Subject: Automatic tensioner for our small petrol engine

We build a small four-cylinder petrol engine and need an automatic tensioner for its timing belt: a roller that runs on the smooth back of the belt, on the slack span, and keeps it tight by itself as the engine warms and the belt stretches. We expect to take 300,000 a year. It goes into ordinary small cars, so price matters a great deal.

The belt is 17 mm wide and its middle runs 20.7 mm out from the engine's mounting face. Its route is laid out for a roller 59 mm across. You have one M8 bolt, tightened to 20 Nm, on a flat face. A recess in that face, 6 mm wide and 6 mm deep, reaches from 37 to 44 mm from the bolt's centre and can fix the angle. Nothing may reach more than 50 mm from the bolt's centre, or stand more than 35 mm out from the face, bolt head apart. Please stay under 400 g.

At its set position the roller should press the belt with 350 to 500 N, friction apart. From there it must be able to follow the belt by at least 1.5 mm and give way by at least 1 mm. Peaks reach 1,500 N. We want friction worth at least a tenth of the pressing force, so that the belt doesn't flutter.

The fitter sets the belt by turning our eccentric water pump, so he needs a clear mark to aim for. He must also be able to lock the tensioner back with the 3.5 mm pin that garages carry. Somebody will pull that pin with the belt off, and the tensioner mustn't break.

The roller turns at up to 7,000 a minute, between -40 and 120 °C, behind a cover that lets in some dust. There is no oil supply. The tensioner is replaced with the belt at 60,000 km.

# The design

## What the belt and the bolt ask

The M8 bolt at 20 Nm clamps with about 20 / (0.2 × 0.008) = 12,500 N. That force must reach the engine without pinching anything that swings. The belt pushes with some 420 N at the set position and 1,500 N at peaks, 20.7 mm out from the engine. The roller must move at least 2.5 mm in all, and everything must stay within 50 mm of the bolt.

## Putting the pivot inside the roller

A lever with the roller beside its pivot is the obvious layout. With a 20 mm journal the two axes would be at least 29.5 + 10 = 39.5 mm apart, and the roller would reach 69 mm from the bolt. A plunger beside the roller needs a second fixing, and there is only one bolt.

So the pivot goes inside the roller. A hollow shaft surrounds the bolt, an arm with an eccentric hub swings on the shaft, and the pulley turns on the hub. The bolt's force runs through shaft and base plate into the engine, and the arm stays free.

The pulley's centre lies 3.5 mm off the pivot, square to the belt's push at the set position. The arm swings 61.5°: 37.4° towards the belt from the mark and 24.1° away. That gives 3.5 × sin 37.4° = 2.1 mm of following and 3.5 × sin 24.1° = 1.4 mm of yielding. With 2 mm of eccentricity the roller would follow by only 1.2 mm. With 5 mm the same spring would press with only 300 N.

## A bearing around an eccentric hub

The bush is 22 mm outside. With 1.5 mm of aluminium on the hub's thin side, the bearing seat becomes 2 × (11 + 1.5 + 3.5) = 32 mm. A catalogue bearing of 30 mm bore would leave 0.5 mm there. One of 35 mm would fit, but needs a separate pulley shell and another press fit. At 300,000 a year we can make our own rings, and the pulley itself becomes the outer ring.

One row of eleven 6 mm balls lies exactly under the middle of the belt, so the belt doesn't tip it. The worst ball carries about 5 × 1,500 / 11 = 680 N. The row is rated at 1.3 × 58.8 × 11^(2/3) × 6^1.8 = 9,500 N, which gives (9,500 / 420)³ = 11,600 million turns. Even 2,000 hours at full speed are only 840 million, which the row would last at a steady 1,000 N too. The pulley is 19 mm wide, and its edges leave 18.2 mm of flat for the 17 mm belt.

The swinging joint is a bought PTFE-lined bush, 15 mm long. Its middle is 1.6 mm from the belt's middle, and a peak presses it with 1,500 / (20 × 15) = 5 MPa.

## The spring and its limit

A torsion spring fits around the pivot, between arm and plate. It has 3.1 turns of 2.6 mm wire at 33 mm mean diameter. Its rate is 206,000 × 2.24 / 321 = 1,440 Nmm per radian, or 25 Nmm a degree. It is wound up 28.5° at assembly, so simple winding gives 65.9 × 25 = 1.65 Nm at the mark. The coil also shifts sideways until it leans on its guides, which costs some torque. My estimates are 0.45 Nm at the free stop, 1.48 Nm at the mark and 2.16 Nm at the backstop. At the mark that is 1.48 / 0.0035 = 420 N.

I estimate 1,360 MPa in the wire at the backstop, against 70 % of 1,950 = 1,365 MPa. That is too close for an estimate, so the stress must be worked out with wire tolerance and fatigue before release. Wire of 2.4 mm at the same torque would see 1,730 MPa. Wire of 3 mm would be 1.8 times as stiff, so the belt force would vary much more over the swing.

## Friction that doesn't depend on oil

A bought wave washer presses with 42 N on a plastic friction ring, which rubs on the arm's boss. The arm's other end rubs on a plastic thrust washer. At a friction of 0.3 and about 12.5 mm radius, the two faces give 42 × 0.3 × 25 = 0.3 Nm. The washer is soft, at 22 N/mm, so 0.2 mm of wear costs only a tenth of its load. A peg keys the friction ring to the plate, so neither it nor the washer turns.

## Stops, mark and pin

A lug bent down from the plate stands between a block on the arm and the arm's wing. The block is the free stop and the wing the backstop. A 1,500 N peak overcomes the spring and puts the wing on the lug with about (4.79 - 2.16) / 0.028 = 94 N.

The wing ends in a pointer, and the plate has a V notch. One degree of error is 0.7 mm at the pointer and 7 to 8 N on the belt. Holes in plate and wing line up 2° before the backstop and take the 3.5 mm pin.

If the pin is pulled with the belt off, the arm arrives at the free stop with about 1 J: a mean of 1.3 Nm less 0.3 Nm of friction, over 1.04 rad. The block's root is therefore flared on both sides, and the ductile steel lug is the piece that gives.

## How each family is made

The base plate is stamped from 1.8 mm DC01 steel and zinc plated. Its drawn dome, 4.7 mm high, seats on the engine and houses the top of the spring. A tab lanced from the plate enters the recess with 0.1 mm on each side.

The shaft is cold headed from C10C, case hardened and ground. Its spigot must stay soft, because it is staked into the plate.

The arm is die cast in A380. This asks for draft and even walls, so three cores thin the hub's thick side. The bore and the bearing seat are machined.

Both bearing rings are 100Cr6, turned from tube, hardened and ground. Cage, thrust washer and friction ring are moulded in heat-stabilised PA6-GF30. The seals are FKM on stamped steel inserts. Balls, bush and wave washer are bought.

## Putting it together

The inner ring is laid off centre in the pulley, the balls go in at the wide side, and the cage snaps over them. Grease and seals follow. The bearing is pressed on the hub, whose rim is staked over the inner ring, and then the bush goes in.

Thrust washer, arm, friction ring, wave washer and spring are stacked on the shaft. The plate catches the spring's upper end while it rides above its seat. From 1.7 mm up, its lug passes over the stop block. The plate is turned 28.5°, pressed down and staked.

## Check against the brief

- **Roller and belt plane:** met, 59 mm and 20.7 mm from the face.
- **Room:** met, 45.1 mm from the bolt's centre and 31.2 mm out.
- **Mass:** met, 335 g summed from the volumes.
- **Movement:** met, 2.1 mm following and 1.4 mm yielding.
- **Force at the mark:** 420 N by estimate, to be tested. It falls towards the free stop, where friction takes most of the remaining 0.45 Nm. More preload would overstress the wire at the backstop.
- **Friction:** about a fifth of the spring's torque, to be tested, also when worn.
- **Mark and pin:** met, with a V notch and holes of 4.2 mm or more.
- **Pin pulled with the belt off:** to be tested. I expect the lug to dent by about half a millimetre, so a tensioner that has snapped back should be inspected before use. Whether you can accept that is still to be asked. Such a dent means about 1 / 0.0005 = 2,000 N, and the cast block's strength under it has yet to be worked out.
- **Peaks of 1,500 N:** bush and balls have margin, with 5 MPa against some 140 MPa, and 1,500 N against a static rating of 15.4 × 11 × 6² = 6,100 N. The belt tips the bolted joint with 1,500 × 20.7 = 31 Nm, which only the clamp resists, so slip and gaping at the lowest clamp are to be calculated, then tested.
- **Speed and 60,000 km:** the balls have margin; grease, seals and spring are to be tested.
- **-40 to 120 °C:** to be tested. The inner ring is 0.005 to 0.040 mm tight at room temperature. At -40 °C the aluminium hub shrinks about 0.02 mm more than the ring, so the loosest pair loses its grip and only the staking keeps the ring on. Either the fit must be tightened or the staking proved to hold alone. FKM also stiffens in such cold, so the seals need a low-temperature grade. At 120 °C the hub grows about 0.03 mm more than the ring, and the play this leaves in the tightest bearing must be checked by a sum.
- **Dust:** the bearing is sealed, but the spring room is open and relies on the belt cover. To be tested.
- **Price:** not costed.

design.py (build123d, millimetres) builds the pieces and their assembly, and ends with product, the parts list, where each made piece names the folder of its shop programs. Its other words: bodies: what moves as one, the first standing still; joins: how the copies of a body hold; joints: a tree, each at 0 in the pose drawn; stops: copies that meet at the end of a range; couples: gears, screws, belts and cables; springs: their two ends; order: each copy with the way it comes from, and how far; show: about six seconds of the product at work; stands: false if it is held, hung or bolted down; mounted: what a wall, door or bench holds; set: formed after fitting; planet: wheels on a carrier; part_of: the larger machine; yearly: how many are made in a year; spec: the ratings, loads, sizes and flows of such a product; turn: leaves its place by turning; aside: pushed off its place meanwhile; tolerances: datums, sizes and fits that matter, by piece.

FILE: design.py
"""Automatic timing belt tensioner, engine side up, the arm at its free stop. The pivot is the z axis."""
from math import acos, asin, degrees, radians, tan

from build123d import *


# Heights above the face that the bolt's head bears on
ledge_z, floor_z, wing_z, arm_top = 19.2, 17.6, 20.6, 24
flange_top, dome_top, tab_top = 26.5, 31.2, 36.5
pulley_z = 1

# The pulley lies off the pivot; the belt swings the arm counter-clockwise and winds the spring up
eccentric, eccentric_a = 3.5, 242
preload = 28.5  # degrees: 0.45 Nm at the free stop, 1.5 Nm at the notch (420 N on the belt, friction apart)
pinned, swing = 59.5, 61.5  # the pin holes meet short of the backstop

# Pulley and bearing
pulley_d, pulley_w, pulley_edge, mouth_d = 59, 19, 0.4, 51.2
ball_d, balls, pitch_d, race_r = 6, 11, 43, 3.1
ball_play = 0.03  # at each ball, class C5; the press fits leave 0.035 in all when cold and 0.02 at 120 C
outer_land_d, inner_land_d, seat_d, inner_w, inner_edges = 46.8, 39.2, 32, 11, (0.5, 0.4)
seal_z = (4.2, 4.9)  # seats above and below the plane of the balls: the cage's back takes the wider room
groove_w, groove_d, keeper_d, keeper_w, keeper_lead = 1, 49.8, 49, 0.3, 30
insert_t, insert_d, bead_squeeze, bead_flat = 0.3, (44, 48.4), 0.15, (0.5, 0.7)
lip_squeeze, lip_w, lip_flat, lip_drop, knee_r, neck_r = 0.15, 0.4, 0.25, 0.3, 20, 20.6  # a lip presses with 4 N, and the two drag 0.05 Nm
cage_w, cage_back, cage_t, cage_draft, pocket_r, claw_w, claw_top = 2.5, 3.9, 1.8, 1, 3.1, (8.6, 7.6), 1.2
ball_z = pulley_z + pulley_w / 2
outer_race = (pitch_d + ball_d + ball_play) / 2 - race_r  # centres of the two groove arcs
inner_race = (pitch_d - ball_d - ball_play) / 2 + race_r

# Pivot shaft
bolt_d = 8.2  # clearance for the engine's M8 bolt
pivot_d, collar_d, collar_t, pivot_play = 20, 30, 2.5, 0.04  # journal f7 for the bush
collar_edge, collar_root, journal_lead = 0.5, 0.4, 0.3
spigot_r, spigot_flat, spigot_off, spigot_sunk, funnel_d, bolt_chamfer = 7.6, 5.8, 1.7, 0.6, 10.6, 0.6
bush_d, bush_l, bush_oversize = 22, 15, 0.04  # wrapped bush for an H7 bore, under the belt
washer_t, friction_t, friction_d = 1.5, 2.6, (20.2, 27.6)  # plastic faces at the arm's two ends: 0.3 Nm of damping
wave_d, wave_h = (20.5, 25), 1.8  # the wave washer that loads them, at its fitted height
guard_h, guard_play, peg_d, peg_in, ring_draft = 1.2, 0.3, 2.7, 1, 1  # the friction ring's rim and key
hub_z = collar_t + washer_t

# Base plate
sheet = 1.8
dome_flat_r, dome_round, dome_foot, dome_slope = 17.8, 3.6, 1.2, 72
rim_r, waist_r, flat_r, flat_a, cut_r, cut_a = 27.8, 26, 22, -59, 24.4, (113, 161)
lug_a, lug_w, lug_root, lug_z, lug_corner, lug_blend = 81.8, 12, 26, 21, 0.5, (17, 19)  # stop lug
scale_r, scale_a, notch_a, notch_half, notch_r = 45.1, (12.2, 49.2), 41.2, 2.6, 42.9  # the pointer is set to the notch
pin_r, pin_a, pin_d = 33, 33.7, 4.2  # a 3.5 mm pin holds the arm back while the belt is fitted
key_r, key_a, key_d, countersink = 13.3, -67, 3, 1.2  # the hole in the dome takes the friction ring's peg
tab_a, tab_r, tab_w, window_w, tab_bend, tab_k, tab_corner = 21.3, 39.5, 5.8, 6.2, 1, 0.38, 1.2
slot_a, slot_side, slot_end_r = 212, (3, 2.3), 16.2
flange_z, dome_z = flange_top - sheet, dome_top - sheet
tab_root = tab_r + sheet + tab_bend
tab_arc = radians(90) * (tab_bend + tab_k * sheet)
tab_flat = tab_top - flange_top - tab_bend + tab_arc

# Torsion spring, left-hand: 25 Nmm a degree, 1000 MPa at the notch and 1360 at the backstop
wire_d, upper_tang_a, upper_tang_r, lower_tang_a, lower_tang_r = 2.6, 229.1, 24.2, 264.8, 22.2
coil_r, coil_pitch, tang_bend = 16.5, 2.9, 3.9  # a tang's inside radius is one wire diameter
coil_a = 3 * 360 + lower_tang_a - upper_tang_a
coil_z = floor_z + wire_d / 2 + tang_bend * coil_pitch / (radians(360) * coil_r)
upper_flank_a, lower_flank_a, flank_side = 227, 266, 1.65  # the flanks of plate and arm that the tangs hook on

# Arm
draft_a, core_draft, edge_r, foot_r, root_r = 2, 3, 0.4, 0.5, 0.8
ledge_r, ledge_a, cup_r, channel_a, channel_edge = 24, (150, 326), 22.2, (265, 282), 0.3
room_r, boss_r, disc_z, shoulder_d = 18.9, 13.8, 16.2, 36.4
cores, core_r, core_d, core_depth = (-28, 0, 28), 15, 4, 12
stop_r, stop_span, stop_top = 31, 25, 22.7  # the lug passes over this block while the plate rides on the spigot's end
stop_foot, stop_knee_r, stop_blend = 55, 25, 4  # its root flares both ways, to bear an arm that snaps back from the pin
wing_r, wing_a, wing_root_r, wing_rise = 36.3, (-34.6, 8), 24.5, 5
pointer_r, pointer_a, pointer_base_a = 42.3, 3.8, -1.5
step_r, step_a, step_depth, step_run, wing_hole_d = 26.4, -62, 0.9, 1.2, 4.3
marks, mark_d, mark_depth = [(30.8, -0.5), (29.5, -14)], 5.3, 0.3
shoulder_z, boss_top = ball_z + inner_w / 2, dome_z - wave_h - friction_t
press_fit, lead_in = 0.03, 0.6  # the hub grows as much again in a hot engine
stakes, stake_span, stake_t, stake_cut = (-125, -65, 65, 125), 11, 0.3, 0.6  # lock the inner ring on the hub


def polar(r, a, side=0):
    """The point r along the ray at a degrees, and side to the left of it."""
    return Vector(r, side).rotate(Axis.Z, a)


pulley_at, spigot_at = polar(eccentric, eccentric_a), polar(spigot_off, eccentric_a)


def outline(corners):
    """A face from corners (point, radius); two that lie equally far from the pivot are joined by an arc unless marked."""
    with BuildSketch(mode=Mode.PRIVATE) as face:
        with BuildLine():
            for (p, _, *straight), (q, *_) in zip(corners, corners[1:] + corners[:1]):
                if abs(p.length - q.length) < 1e-6 and not straight:
                    ThreePointArc(p, (p + q).normalized() * p.length, q)
                else:
                    Line(p, q)
        make_face()
        for p, radius, *_ in corners:
            if radius:
                fillet(face.vertices().sort_by_distance(p)[0], radius)
    return face.sketch


def spigot_face(grow=0):
    """The D that keys the plate to the shaft."""
    with BuildSketch(mode=Mode.PRIVATE) as face:
        Circle(spigot_r + grow)
        split(bisect_by=Plane.YZ.offset(spigot_flat + grow), keep=Keep.BOTTOM)
    return Pos(spigot_at) * Rot(Z=eccentric_a) * face.sketch


def flare(height):
    """The 45 degree countersink of the plate, which the staked spigot fills."""
    with BuildPart(mode=Mode.PRIVATE) as cone:
        with BuildSketch(Plane.XY.offset(dome_top - countersink + height)):
            add(spigot_face(height))
        extrude(amount=-height, taper=45)
    return cone.part


def dome(reach):
    """The drawn sheet before it is trimmed."""
    run = (dome_top - flange_top) / tan(radians(dome_slope))
    knee = dome_flat_r + dome_round * tan(radians(dome_slope / 2))
    under = knee - sheet * tan(radians(dome_slope / 2))
    corners = [((knee, dome_top), dome_round), ((knee + run, flange_top), dome_foot),
               ((under + run, flange_z), dome_foot + sheet), ((under, dome_z), dome_round - sheet)]
    with BuildPart(mode=Mode.PRIVATE) as drawn:
        with BuildSketch(Plane.XZ) as section:
            a, b, c, d = (p for p, _ in corners)
            Polygon((0, dome_z), d, c, (reach, flange_z), (reach, flange_top), b, a, (0, dome_top), align=None)
            for p, radius in corners:
                fillet(section.vertices().sort_by_distance((*p, 0))[0], radius)
        revolve()
    return drawn.part


def plate_outline():
    """Counter-clockwise from the spring slot: lobe, flat, extension with its notch, stop lug, lobes, slot."""
    slot_left = slot_a - degrees(asin(slot_side[0] / rim_r))
    slot_right = upper_flank_a - degrees(asin(flank_side / rim_r))
    return outline([
        (polar(rim_r, slot_right), 1.5), (polar(rim_r, flat_a - degrees(acos(flat_r / rim_r))), 8),
        (polar(waist_r, flat_a + degrees(acos(flat_r / waist_r))), 10), (polar(waist_r, scale_a[0]), 4),
        (polar(scale_r, scale_a[0]), 1.5), (polar(scale_r, notch_a - notch_half), 1), (polar(notch_r, notch_a), 0.5),
        (polar(scale_r, notch_a + notch_half), 1), (polar(scale_r, scale_a[1]), 2.5), (polar(waist_r, scale_a[1]), 5),
        (polar(waist_r, lug_a - lug_blend[0]), 2), (polar(lug_root, lug_a, -lug_w / 2), 0, "straight"),
        (polar(lug_root, lug_a, lug_w / 2), 0), (polar(rim_r, lug_a + lug_blend[1]), 8),
        (polar(rim_r, cut_a[0]), 8), (polar(cut_r, cut_a[0] + degrees(acos(cut_r / rim_r))), 0),
        (polar(cut_r, cut_a[1]), 1.2), (polar(rim_r, cut_a[1]), 1.2), (polar(rim_r, slot_left), 0.9),
        (polar(slot_end_r, slot_a, -slot_side[1]), 2.4), (polar(slot_end_r, upper_flank_a, -flank_side), 2.4)])


def bent_tab(angle, width, root, way, z, rise, corner):
    """A tab that leaves the flange at root, outward (way 1) or inward (-1), and is bent up (rise 1) or down (-1) to z."""
    inner, outer = root + way * tab_bend, root + way * (tab_bend + sheet)
    near, far = (flange_top, flange_z)[::rise]
    with BuildPart(mode=Mode.PRIVATE) as tab:
        with BuildSketch(Plane.XZ.rotated((0, 0, angle))) as side:
            Polygon((outer, far), (root - way / 2, far), (root - way / 2, near), (inner, near), (inner, z), (outer, z), align=None)
            fillet(side.vertices().sort_by_distance((outer, far, 0))[0], tab_bend + sheet)
            fillet(side.vertices().sort_by_distance((inner, near, 0))[0], tab_bend)
        extrude(amount=width / 2, both=True)
        fillet(tab.edges().group_by(Axis.Z)[-(rise > 0)].group_by(SortBy.LENGTH)[0], corner)
    return tab.part


def window():
    """The opening that the tab leaves, with the round corners of the tab's end."""
    with BuildSketch(mode=Mode.PRIVATE) as face:
        with Locations((tab_root - tab_flat / 2, 0)):
            Rectangle(tab_flat, window_w)
        fillet(face.vertices().group_by(Axis.X)[0], tab_corner)
    return Rot(Z=tab_a) * face.sketch


def make_base_plate():
    with BuildPart() as plate:
        add(dome(scale_r + 1))
        with BuildSketch():
            add(plate_outline())
            add(spigot_face(), mode=Mode.SUBTRACT)
            with Locations(polar(pin_r, pin_a)):
                Circle(pin_d / 2, mode=Mode.SUBTRACT)
            with Locations(polar(key_r, key_a)):
                Circle(key_d / 2, mode=Mode.SUBTRACT)
            add(window(), mode=Mode.SUBTRACT)
        extrude(amount=dome_top, mode=Mode.INTERSECT)
        add(flare(countersink), mode=Mode.SUBTRACT)
        add(bent_tab(tab_a, tab_w, tab_root, -1, tab_top, 1, tab_corner))  # lanced out of the window; it locates in the engine
        add(bent_tab(lug_a, lug_w, lug_root, 1, lug_z, -1, lug_corner))  # stop lug
    return plate.part


def make_pivot_shaft(slim=0, spare=0):
    """As staked, its end flush with the dome; or, before that, with a plain spigot that is slimmer and longer."""
    end, hole = dome_top + spare, bolt_d / 2
    with BuildPart() as shaft:
        with BuildSketch(Plane.XZ) as section:
            r = (pivot_d - pivot_play) / 2
            Polygon((0, 0), (collar_d / 2, 0), (collar_d / 2, collar_t), (r, collar_t), (r, dome_z), (0, dome_z), align=None)
            fillet(section.vertices().group_by(Axis.X)[-1], collar_edge)
            fillet(section.vertices().sort_by_distance((r, collar_t, 0))[0], collar_root)
            chamfer(section.vertices().sort_by_distance((r, dome_z, 0))[0], journal_lead)
        revolve()
        with BuildSketch(Plane.XY.offset(dome_z)):
            add(spigot_face(-slim))
        extrude(amount=end - dome_z - (0 if spare else spigot_sunk))
        if not spare:
            add(flare(countersink - spigot_sunk))
            with BuildSketch(Plane.XY.offset(end - spigot_sunk)):
                add(spigot_face(spigot_sunk / 2))
            extrude(amount=spigot_sunk, taper=45)
        with BuildSketch(Plane.XZ):
            Polygon((0, 0), (hole + bolt_chamfer, 0), (hole, bolt_chamfer), (hole, end - spigot_sunk), (funnel_d / 2, end), (0, end), align=None)
        revolve(mode=Mode.SUBTRACT)
    return shaft.part


def drafted(face, z0, z1, angle=draft_a):
    """The face raised from z0 to z1, narrowing by the draft angle."""
    with BuildPart(mode=Mode.PRIVATE) as prism:
        with BuildSketch(Plane.XY.offset(z0)):
            add(face)
        extrude(amount=z1 - z0)
        draft(prism.faces().filter_by(Axis.Z, reverse=True), Plane.XY.offset(z0), angle)
    return prism.part


def under_wing(reach):
    """All that lies under the wing, which thins toward its tip."""
    with BuildPart(mode=Mode.PRIVATE) as under:
        with BuildSketch(Plane.XZ):
            Polygon((0, -10), (reach, -10), (reach, wing_z + (reach - wing_root_r) * tan(radians(wing_rise))), (wing_root_r, wing_z), (0, wing_z), align=None)
        revolve()
    return under.part


def disc(top):
    """The part of the arm that dips into the pulley and covers the seal."""
    with BuildPart(mode=Mode.PRIVATE) as cover:
        with Locations(pulley_at + (0, 0, disc_z)):
            Cone(*(ledge_r + (z - ledge_z) * tan(radians(draft_a)) for z in (disc_z, top)), top - disc_z, align=(Align.CENTER, Align.CENTER, Align.MIN))
    return cover.part


def hub_cores(stock=0):
    """Holes that thin the thick side of the hub; the ribs between them keep bore and seat round."""
    with BuildSketch(mode=Mode.PRIVATE) as mouth:
        Circle(core_d / 2 + stock * tan(radians(core_draft)))
    pin = drafted(mouth.sketch, hub_z - stock, hub_z + core_depth, core_draft)
    pin = pin.fillet(root_r, pin.edges().group_by(Axis.Z)[-1])
    return [Pos(polar(core_r, eccentric_a + a)) * pin for a in cores]


def make_arm(staked=True):
    cup_and_wing = outline([
        (polar(cup_r, wing_a[0]), 4), (polar(wing_r, wing_a[0]), 2), (polar(wing_r, pointer_base_a), 0.8),
        (polar(pointer_r, pointer_a), 0.8), (polar(wing_r + 1.5, wing_a[1]), 3), (polar(cup_r, wing_a[1]), 3), (polar(cup_r, 160), 0)])
    stop_side = lug_w / 2 - (lug_z - ledge_z) * tan(radians(draft_a))  # the drafted face meets the lug's flank
    stop_a = lug_a + degrees(asin(stop_side / stop_r))
    free_stop = outline([
        (polar(room_r, lug_a), 0), (polar(stop_knee_r, lug_a, stop_side), stop_blend), (polar(stop_r, stop_a), 0.5),
        (polar(stop_r, stop_a + stop_span), 1), (polar(room_r, stop_a + stop_foot), 0)])
    channel = outline([
        (polar(coil_r + 1, lower_flank_a, flank_side), 0), (polar(cup_r + 0.1, lower_flank_a, flank_side), 0), (polar(cup_r + 0.2, channel_a[0]), 0),
        (polar(30, channel_a[0]), 0), (polar(30, channel_a[1]), 0), (polar(coil_r + 1, channel_a[1]), 0)])
    pin_hole = Pos(polar(pin_r, pin_a - pinned)) * Circle(wing_hole_d / 2)
    with BuildPart() as arm:
        # Spring cup and wing with its pointer, on a ledge that is cut back to fit into the pulley
        add(drafted(cup_and_wing, ledge_z, arm_top))
        with BuildSketch(Plane.XZ.rotated((0, 0, step_a)).offset(-wing_r / 2)):  # lowered corner of the wing
            Polygon((step_r, arm_top), (step_r + step_run, arm_top - step_depth), (wing_r, arm_top - step_depth), (wing_r, arm_top), align=None)
        extrude(amount=wing_r / 3, both=True, mode=Mode.SUBTRACT)
        add(drafted(pin_hole, wing_z, arm_top + 1, -draft_a), mode=Mode.SUBTRACT)
        fillet(arm.edges().filter_by(lambda e: e.bounding_box().min.Z > stop_top), edge_r)
        add(drafted(free_stop, ledge_z, stop_top))
        fillet(arm.edges(Select.NEW).filter_by(lambda e: e.center().Z > wing_z), root_r)
        with BuildSketch(Plane.XY.offset(disc_z)):
            Circle(pointer_r + 2)
        extrude(amount=ledge_z - disc_z)
        fillet(arm.faces().filter_by(Axis.Z).sort_by(Axis.Z)[1].inner_wires().edges(), foot_r)
        add(under_wing(50) - disc(arm_top), mode=Mode.SUBTRACT)
        with BuildSketch(Plane(pulley_at, x_dir=polar(1, ledge_a[0]), z_dir=polar(0, ledge_a[0], -1))):
            with Locations((ledge_r, ledge_z)):
                RegularPolygon(edge_r, 4)
        revolve(axis=Axis(pulley_at, (0, 0, 1)), revolution_arc=ledge_a[1] - ledge_a[0], mode=Mode.SUBTRACT)
        # Spring room, channel for the lower tang, and the boss that guides the coil's first turns
        with BuildSketch(Plane.XZ) as room:
            lean = (boss_top - floor_z) * tan(radians(core_draft))
            Polygon((boss_r, floor_z), (room_r, floor_z), (room_r + lean, boss_top), (boss_r - lean, boss_top), align=None)
            fillet(room.vertices().group_by(Axis.Y)[0], root_r)
        hollow = revolve(mode=Mode.PRIVATE)
        with Locations((0, 0, floor_z)):
            Cylinder(boss_r + root_r, boss_top - floor_z, align=(Align.CENTER, Align.CENTER, Align.MIN))
        add(hollow, mode=Mode.SUBTRACT)
        add(drafted(channel, floor_z, arm_top + 1, -draft_a), mode=Mode.SUBTRACT)
        rims = arm.edges(Select.LAST).filter_by(lambda e: e.center().Z > floor_z + 0.1 and e.center().Y < -room_r - 1)
        fillet(rims, channel_edge)
        # Eccentric hub: shoulder, bearing seat, and cores in its thick side
        with BuildSketch(Plane(pulley_at, x_dir=(1, 0, 0), z_dir=(0, -1, 0))):
            r = (seat_d + press_fit) / 2
            Polygon((0, hub_z), (r - lead_in * tan(radians(30)), hub_z), (r, hub_z + lead_in), (r, shoulder_z),
                    (shoulder_d / 2, shoulder_z), (shoulder_d / 2 + disc_z - shoulder_z, disc_z), (0, disc_z), align=None)
        revolve(axis=Axis(pulley_at, (0, 0, 1)))
        add(hub_cores(), mode=Mode.SUBTRACT)
        with Locations(Plane.XY.offset(hub_z).rotated((180, 0, 0))):
            CounterSinkHole(bush_d / 2, bush_d / 2 + lead_in * tan(radians(30)), counter_sink_angle=60)
        # Four lugs are staked from the hub's rim into the chamfer of the inner ring
        for a in (eccentric_a + stake - stake_span / 2 for stake in stakes if staked):
            section = Plane(pulley_at, x_dir=polar(1, a), z_dir=polar(0, a, -1))
            ring_z, edge, bore = shoulder_z - inner_w, inner_edges[0], seat_d / 2
            with BuildSketch(section):
                Polygon((bore, ring_z - stake_t), (bore + edge, ring_z - stake_t), (bore + edge, ring_z), (bore, ring_z + edge), align=None)
            revolve(axis=Axis(pulley_at, (0, 0, 1)), revolution_arc=stake_span)
            with BuildSketch(section), Locations((r, hub_z)):
                Rectangle(2 * stake_cut, 2 * (ring_z - stake_t - hub_z))
            revolve(axis=Axis(pulley_at, (0, 0, 1)), revolution_arc=stake_span, mode=Mode.SUBTRACT)
        # Die marks
        with BuildSketch(Plane.XY.offset(arm_top)):
            with Locations(*(polar(*m) for m in marks)):
                Circle(mark_d / 2)
        extrude(amount=-mark_depth, taper=20, mode=Mode.SUBTRACT)
    return arm.part


def pulley_mouth(seat):
    """Radius and height from the seal's seat outward: groove, keeper, and the cone that leads the seal's bead in."""
    keeper = seat + groove_w + keeper_w
    return [(outer_land_d / 2, seat), (groove_d / 2, seat), (groove_d / 2, seat + groove_w), (keeper_d / 2, seat + groove_w), (keeper_d / 2, keeper),
            (mouth_d / 2, keeper + (mouth_d - keeper_d) / 2 / tan(radians(keeper_lead))), (mouth_d / 2, pulley_w / 2), (pulley_d / 2, pulley_w / 2)]


def make_pulley():
    with BuildPart() as pulley:
        with BuildSketch(Plane.XZ) as section:
            upper, lower = map(pulley_mouth, seal_z)
            Polygon(*[(r, -z) for r, z in lower], *upper[::-1], align=None)
            chamfer(section.vertices().group_by(Axis.X)[-1], pulley_edge)
            with Locations((outer_race, 0)):
                Circle(race_r, mode=Mode.SUBTRACT)
        revolve()
    return pulley.part


def make_inner_ring():
    with BuildPart() as inner:
        with BuildSketch(Plane.XZ) as section:
            with Locations(((seat_d + inner_land_d) / 4, 0)):
                Rectangle((inner_land_d - seat_d) / 2, inner_w)
            chamfer(section.vertices().group_by(Axis.X)[0], inner_edges[0])
            chamfer(section.vertices().group_by(Axis.X)[-1], inner_edges[1])
            with Locations((inner_race, 0)):
                Circle(race_r, mode=Mode.SUBTRACT)
        revolve()
    return inner.part


def make_cage():
    high = cage_back + claw_top
    with BuildPart() as cage:
        with BuildSketch(Plane.XY.offset(-cage_back)):
            Circle(pitch_d / 2 + 2 * cage_w)
        extrude(amount=cage_t)
        with BuildSketch(*[Plane.YZ.rotated((0, 0, 360 * i / balls)).offset(pitch_d / 2) for i in range(balls)]):
            Polygon((-claw_w[0] / 2, cage_t - cage_back), (claw_w[0] / 2, cage_t - cage_back), (claw_w[1] / 2, claw_top), (-claw_w[1] / 2, claw_top), align=None)
        extrude(amount=cage_w, both=True)
        fillet(cage.faces().filter_by(Axis.Z).sort_by(Axis.Z)[1].inner_wires().edges(), foot_r)
        with BuildSketch(Plane.XZ), Locations((pitch_d / 2, high / 2 - cage_back)):
            Trapezoid(cage_w, high, 90 - cage_draft)
        revolve(mode=Mode.INTERSECT)
        with PolarLocations(pitch_d / 2, balls):
            Sphere(pocket_r, rotation=(0, 90, 0), mode=Mode.SUBTRACT)
    return cage.part


def make_seal_insert():
    return ring(*insert_d, insert_t)


def make_seal():
    """A bead for the groove, a skin on the insert, and a free neck that bends, with a lip that slants toward the balls. The insert's bore stays bare."""
    lip, bead, keeper, edge = inner_land_d / 2 - lip_squeeze, groove_d / 2 + bead_squeeze, keeper_d / 2, insert_d[1] / 2
    with BuildPart() as seal:
        with BuildSketch(Plane.XZ):
            Polygon((lip, -lip_drop), (lip + lip_w, -lip_drop), (neck_r, insert_t), (edge, insert_t), (edge, 0), (keeper - 0.1, 0),
                    *[(bead, z) for z in bead_flat], (keeper, groove_w), (knee_r, groove_w), (lip, lip_flat - lip_drop), align=None)
        revolve()
    return seal.part


def spring_path():
    """The middle of the wire: coil, and a tang bent outward at each end."""
    with BuildLine(mode=Mode.PRIVATE) as path:
        coil = Helix(coil_pitch, coil_pitch * coil_a / 360, coil_r, lefthand=True, mode=Mode.PRIVATE).rotate(Axis.Z, lower_tang_a).moved(Pos(Z=coil_z))
        add(coil)
        for end, way, a, tip in ((0, -1, lower_tang_a, lower_tang_r), (1, 1, upper_tang_a, upper_tang_r)):
            knee = coil @ end + (coil % end * way + polar(1, a)) * tang_bend
            TangentArc(coil @ end, knee, tangent=coil % end * way)
            Line(knee, knee + polar(tip - coil_r - tang_bend, a))
    return path.wire()


def make_spring():
    path = spring_path()
    with BuildPart() as spring:
        with BuildSketch(Plane(path @ 0, z_dir=path % 0)):
            Circle(wire_d / 2)
        sweep(path=path)
    return spring.part


def ring(bore, outside, height):
    with BuildPart(mode=Mode.PRIVATE) as part:
        with BuildSketch():
            Circle(outside / 2)
            Circle(bore / 2, mode=Mode.SUBTRACT)
        extrude(amount=height)
    return part.part


def make_thrust_washer():
    return ring(pivot_d + 2 * collar_root, collar_d, washer_t)

def make_friction_ring():
    """It rubs on the arm's boss and rides on the shaft. Its rim carries the spring's last turn and keeps it off the wave washer."""
    (bore, outside), pocket = (d / 2 for d in friction_d), (wave_d[1] + guard_play) / 2
    high, slope = friction_t + wave_h + peg_in, tan(radians(ring_draft))
    with BuildPart() as friction:
        with BuildSketch(Plane.XZ):
            Polygon((bore, 0), (outside, 0), (outside - high * slope, high), (pocket + (high - friction_t) * slope, high),
                    (pocket, friction_t), (bore + friction_t * slope, friction_t), align=None)
        revolve()
        # One peg of the rim stands on into the hole of the dome, so that ring and wave washer can't turn
        with BuildSketch(Plane.XY.offset(friction_t + guard_h)):
            Circle(outside)
            with Locations(polar(key_r, key_a)):
                Circle(peg_d / 2, mode=Mode.SUBTRACT)
        extrude(amount=high, mode=Mode.SUBTRACT)
    return friction.part


def make_bush():
    return ring(pivot_d, bush_d + bush_oversize, bush_l)  # without its slit and lining


def make_wave_washer():
    return ring(*wave_d, wave_h)  # the room that its waves and flat ends fill


def make_ball():
    with BuildPart() as ball:
        Sphere(ball_d / 2)
    return ball.part


if __name__ == "__main__":
    bearing = Location((pulley_at.X, pulley_at.Y, ball_z))
    sides = [bearing * Rot(X=flip) * Pos(Z=z) for flip, z in zip((0, 180), seal_z)]
    ball, seal, insert = make_ball(), make_seal(), make_seal_insert()
    assembly = Compound(children=[
        Location() * make_base_plate(),  # Base plate-1
        Location() * make_pivot_shaft(),  # Pivot shaft-1
        Location((0, 0, collar_t)) * make_thrust_washer(),  # Thrust washer-1
        Location((0, 0, boss_top)) * make_friction_ring(),  # Friction ring-1
        Location((0, 0, boss_top + friction_t)) * make_wave_washer(),  # Wave washer-1
        Location() * make_arm(),  # Arm-1
        Location((0, 0, hub_z + lead_in)) * make_bush(),  # Bush-1
        Location() * make_spring(),  # Spring-1
        bearing * make_inner_ring(),  # Inner ring-1
        bearing * make_pulley(),  # Pulley-1
        bearing * make_cage(),  # Cage-1
        *[bearing * place * ball for place in PolarLocations(pitch_d / 2, balls)],  # Ball
        *[side * seal for side in sides],  # Seal
        *[side * insert for side in sides],  # Seal insert
    ])

up, down = [0, 0, 1], [0, 0, -1]
pulley_axis = {"at": [pulley_at.X, pulley_at.Y, ball_z], "axis": up}
ball_names = [f"Ball-{i + 1}" for i in range(balls)]
ball_turns = [((180 - 360 * i / balls) % 360 - 180, name) for i, name in enumerate(ball_names)]  # from its place to the wide side
at_notch = notch_a - pointer_a
cage_ratio = (1 + ball_d / pitch_d) / 2
ring_shift = (outer_land_d - inner_land_d) / 2 - 0.1

product = {
    "name": "Automatic timing belt tensioner",
    "yearly": 300000,
    "part_of": "petrol car engine",
    "stands": False,
    "mounted": ["Base plate-1"],  # the engine's bolt clamps plate and shaft together
    "pieces": {
        "Base plate": {"folder": "base_plate", "material": "steel DC01", "finish": "zinc steel"},
        "Pivot shaft": {"folder": "pivot_shaft", "material": "cold-heading steel C10C", "finish": "steel", "set": True},
        "Arm": {"folder": "arm", "material": "aluminium A380", "finish": "cast aluminium", "set": True},
        "Pulley": {"folder": "pulley", "material": "bearing steel 100Cr6", "finish": "ground steel"},
        "Inner ring": {"folder": "inner_ring", "material": "bearing steel 100Cr6", "finish": "ground steel"},
        "Cage": {"folder": "cage", "material": "PA6-GF30", "finish": "black plastic"},  # this and the two friction faces are heat-stabilised, for 130 C
        "Seal": {"folder": "seal", "material": "rubber FKM", "finish": "black rubber"},
        "Seal insert": {"folder": "seal_insert", "material": "steel DC01", "finish": "steel"},
        "Spring": {"folder": "spring", "material": "spring steel", "finish": "blackened steel"},  # oil-tempered SiCr wire of 1950 MPa (EN 10270-2)
        "Thrust washer": {"folder": "thrust_washer", "material": "PA6-GF30", "finish": "black plastic"},
        "Friction ring": {"folder": "friction_ring", "material": "PA6-GF30", "finish": "black plastic"},
        "Ball": {"bought": f"BALL {ball_d}"},  # hardened 100Cr6, grade 10
        "Bush": {"bought": "wrapped plain bush 20 x 22 x 15, steel-backed, PTFE-lined", "material": "steel", "finish": "steel", "grams": 7.5},
        "Wave washer": {"bought": "wave spring washer 20.5 x 25 x 0.3, two turns with flat ends, free height 3.7, 42 N at 1.8", "material": "spring steel", "finish": "blackened steel", "grams": 1.5},
    },
    "bodies": {
        "base": ["Base plate-1", "Pivot shaft-1", "Thrust washer-1", "Friction ring-1", "Wave washer-1", "Spring-1"],  # the thrust washer floats
        "arm": ["Arm-1", "Bush-1", "Inner ring-1"],
        "pulley": ["Pulley-1", "Seal-1", "Seal-2", "Seal insert-1", "Seal insert-2"],
        "cage": ["Cage-1"],  # its claws snap over the balls, which turn in them as on hinges
        **{name.lower(): [name] for name in ball_names},
    },
    "joins": [
        ["Pivot shaft-1", "Base plate-1", "stake"], ["Bush-1", "Arm-1", "press"],
        ["Inner ring-1", "Arm-1", "press"], ["Arm-1", "Inner ring-1", "stake"],
        *[[f"Seal-{i}", f"Seal insert-{i}", "overmould"] for i in (1, 2)],
        *[[f"Seal-{i}", "Pulley-1", "snap"] for i in (1, 2)],
    ],
    "joints": [
        {"name": "swing", "type": "hinge", "on": "base", "moves": "arm", "at": [0, 0, ball_z], "axis": up, "range": [0, swing]},
        {"name": "spin", "type": "hinge", "on": "arm", "moves": "pulley", **pulley_axis},
        {"name": "orbit", "type": "hinge", "on": "arm", "moves": "cage", **pulley_axis},
        *[{"name": f"roll {i + 1}", "type": "hinge", "on": "cage", "moves": name.lower(), "at": pulley_at + polar(pitch_d / 2, 360 * i / balls) + (0, 0, ball_z), "axis": up}
          for i, name in enumerate(ball_names)],
    ],
    "couples": [
        {"follows": "orbit", "drive": "spin", "ratio": cage_ratio, "between": ["Ball-1", "Inner ring-1"], "friction": True, "planet": True},
        *[{"follows": f"roll {i + 1}", "drive": "spin", "ratio": cage_ratio * (pitch_d / ball_d - 1), "between": [name, "Pulley-1"], "friction": True, "planet": True}
          for i, name in enumerate(ball_names)],
    ],
    "stops": [{"joint": "swing", "at": at, "between": ["Arm-1", "Base plate-1"]} for at in (0, swing)],
    "springs": [{"copy": "Spring-1",
                 "from": ["base", polar(upper_tang_r, upper_tang_a, -tang_bend) + (0, 0, dome_z - wire_d / 2)],
                 "to": ["arm", polar(lower_tang_r, lower_tang_a, tang_bend) + (0, 0, floor_z + wire_d / 2)]}],
    "order": [
        {"group": "bearing", "steps": [
            {"put": ["Pulley-1"]},
            {"put": ["Inner ring-1"], "from": up, "travel": 20},
            *[{"put": [name], "turn": {**pulley_axis, "angle": angle}, "path": [[-1.3, 0, 0], [0, 0, 15]], "aside": {"Inner ring-1": [-ring_shift, 0, 0]}}
              for angle, name in sorted(ball_turns, key=lambda t: -abs(t[0]))],
            {"put": ["Cage-1"], "from": down, "travel": 15},
            # Grease goes in here, and each seal comes already moulded on its insert
            {"group": "upper seal", "steps": [{"put": ["Seal insert-1"]}, {"put": ["Seal-1"], "from": up, "travel": 5}]},
            {"put": ["@upper seal"], "from": up, "travel": 10},
            {"group": "lower seal", "steps": [{"put": ["Seal insert-2"]}, {"put": ["Seal-2"], "from": down, "travel": 5}]},
            {"put": ["@lower seal"], "from": down, "travel": 10}]},
        {"group": "arm with pulley", "steps": [
            {"put": ["Arm-1"]},
            {"put": ["@bearing"], "from": down, "travel": 25},
            {"put": ["Bush-1"], "from": down, "travel": 25}]},  # the inner ring backs the hub's thin side; a stepped mandrel sets the depth and sizes the bush
        {"put": ["Pivot shaft-1"]},
        {"put": ["Thrust washer-1"], "from": up, "travel": 35},
        {"put": ["@arm with pulley"], "from": up, "travel": 35},
        {"put": ["Friction ring-1"], "from": up, "travel": 10},
        {"put": ["Wave washer-1"], "from": up, "travel": 10},
        {"put": ["Spring-1"], "from": up, "travel": 20},
        # The plate catches the upper tang, is turned by the preload in a fixture while it rides on the spigot's end, and drops over spigot and peg
        {"put": ["Base plate-1"], "from": up, "travel": 15},
    ],
    "tolerances": {
        "Arm": {"features": [{"at": pulley_at + polar((seat_d + press_fit) / 2, eccentric_a) + (0, 0, ball_z), "size": "h7"}]},
        "Inner ring": {"features": [{"at": [seat_d / 2, 0, 0], "size": [-0.01, 0]}]},
    },
    "spec": {
        "grams": 335,
        "loads": [{"on": "Pulley-1", "newtons": 1500, "way": polar(1, eccentric_a + at_notch + 90)},  # peak of the belt
                  {"on": "Arm-1", "newtons": 215, "way": polar(0, pin_a - pinned, 1), "at": polar(pin_r, pin_a - pinned, wing_hole_d / 2) + (0, 0, arm_top - 1.5)},  # a hand levers the wing back, 7 Nm
                  {"on": "Arm-1", "newtons": 100, "way": polar(0, pointer_a, 1), "at": polar(pointer_r - 2, pointer_a) + (0, 0, arm_top - 1)},  # a push on the pointer
                  {"on": "Pivot shaft-1", "newtons": 12500, "way": up, "at": [0, 0, 0]}],  # the bolt at 20 Nm
    },
    "show": [
        {"move": {"swing": swing}, "seconds": 1.2},
        {"move": {"swing": at_notch}, "seconds": 0.8},
        {"move": {"spin": 720, "swing": at_notch + 8}, "seconds": 1.5, "steady": True},
        {"move": {"spin": 1440, "swing": at_notch - 8}, "seconds": 1.5, "steady": True},
        {"move": {"swing": 0}, "seconds": 1},
    ],
}
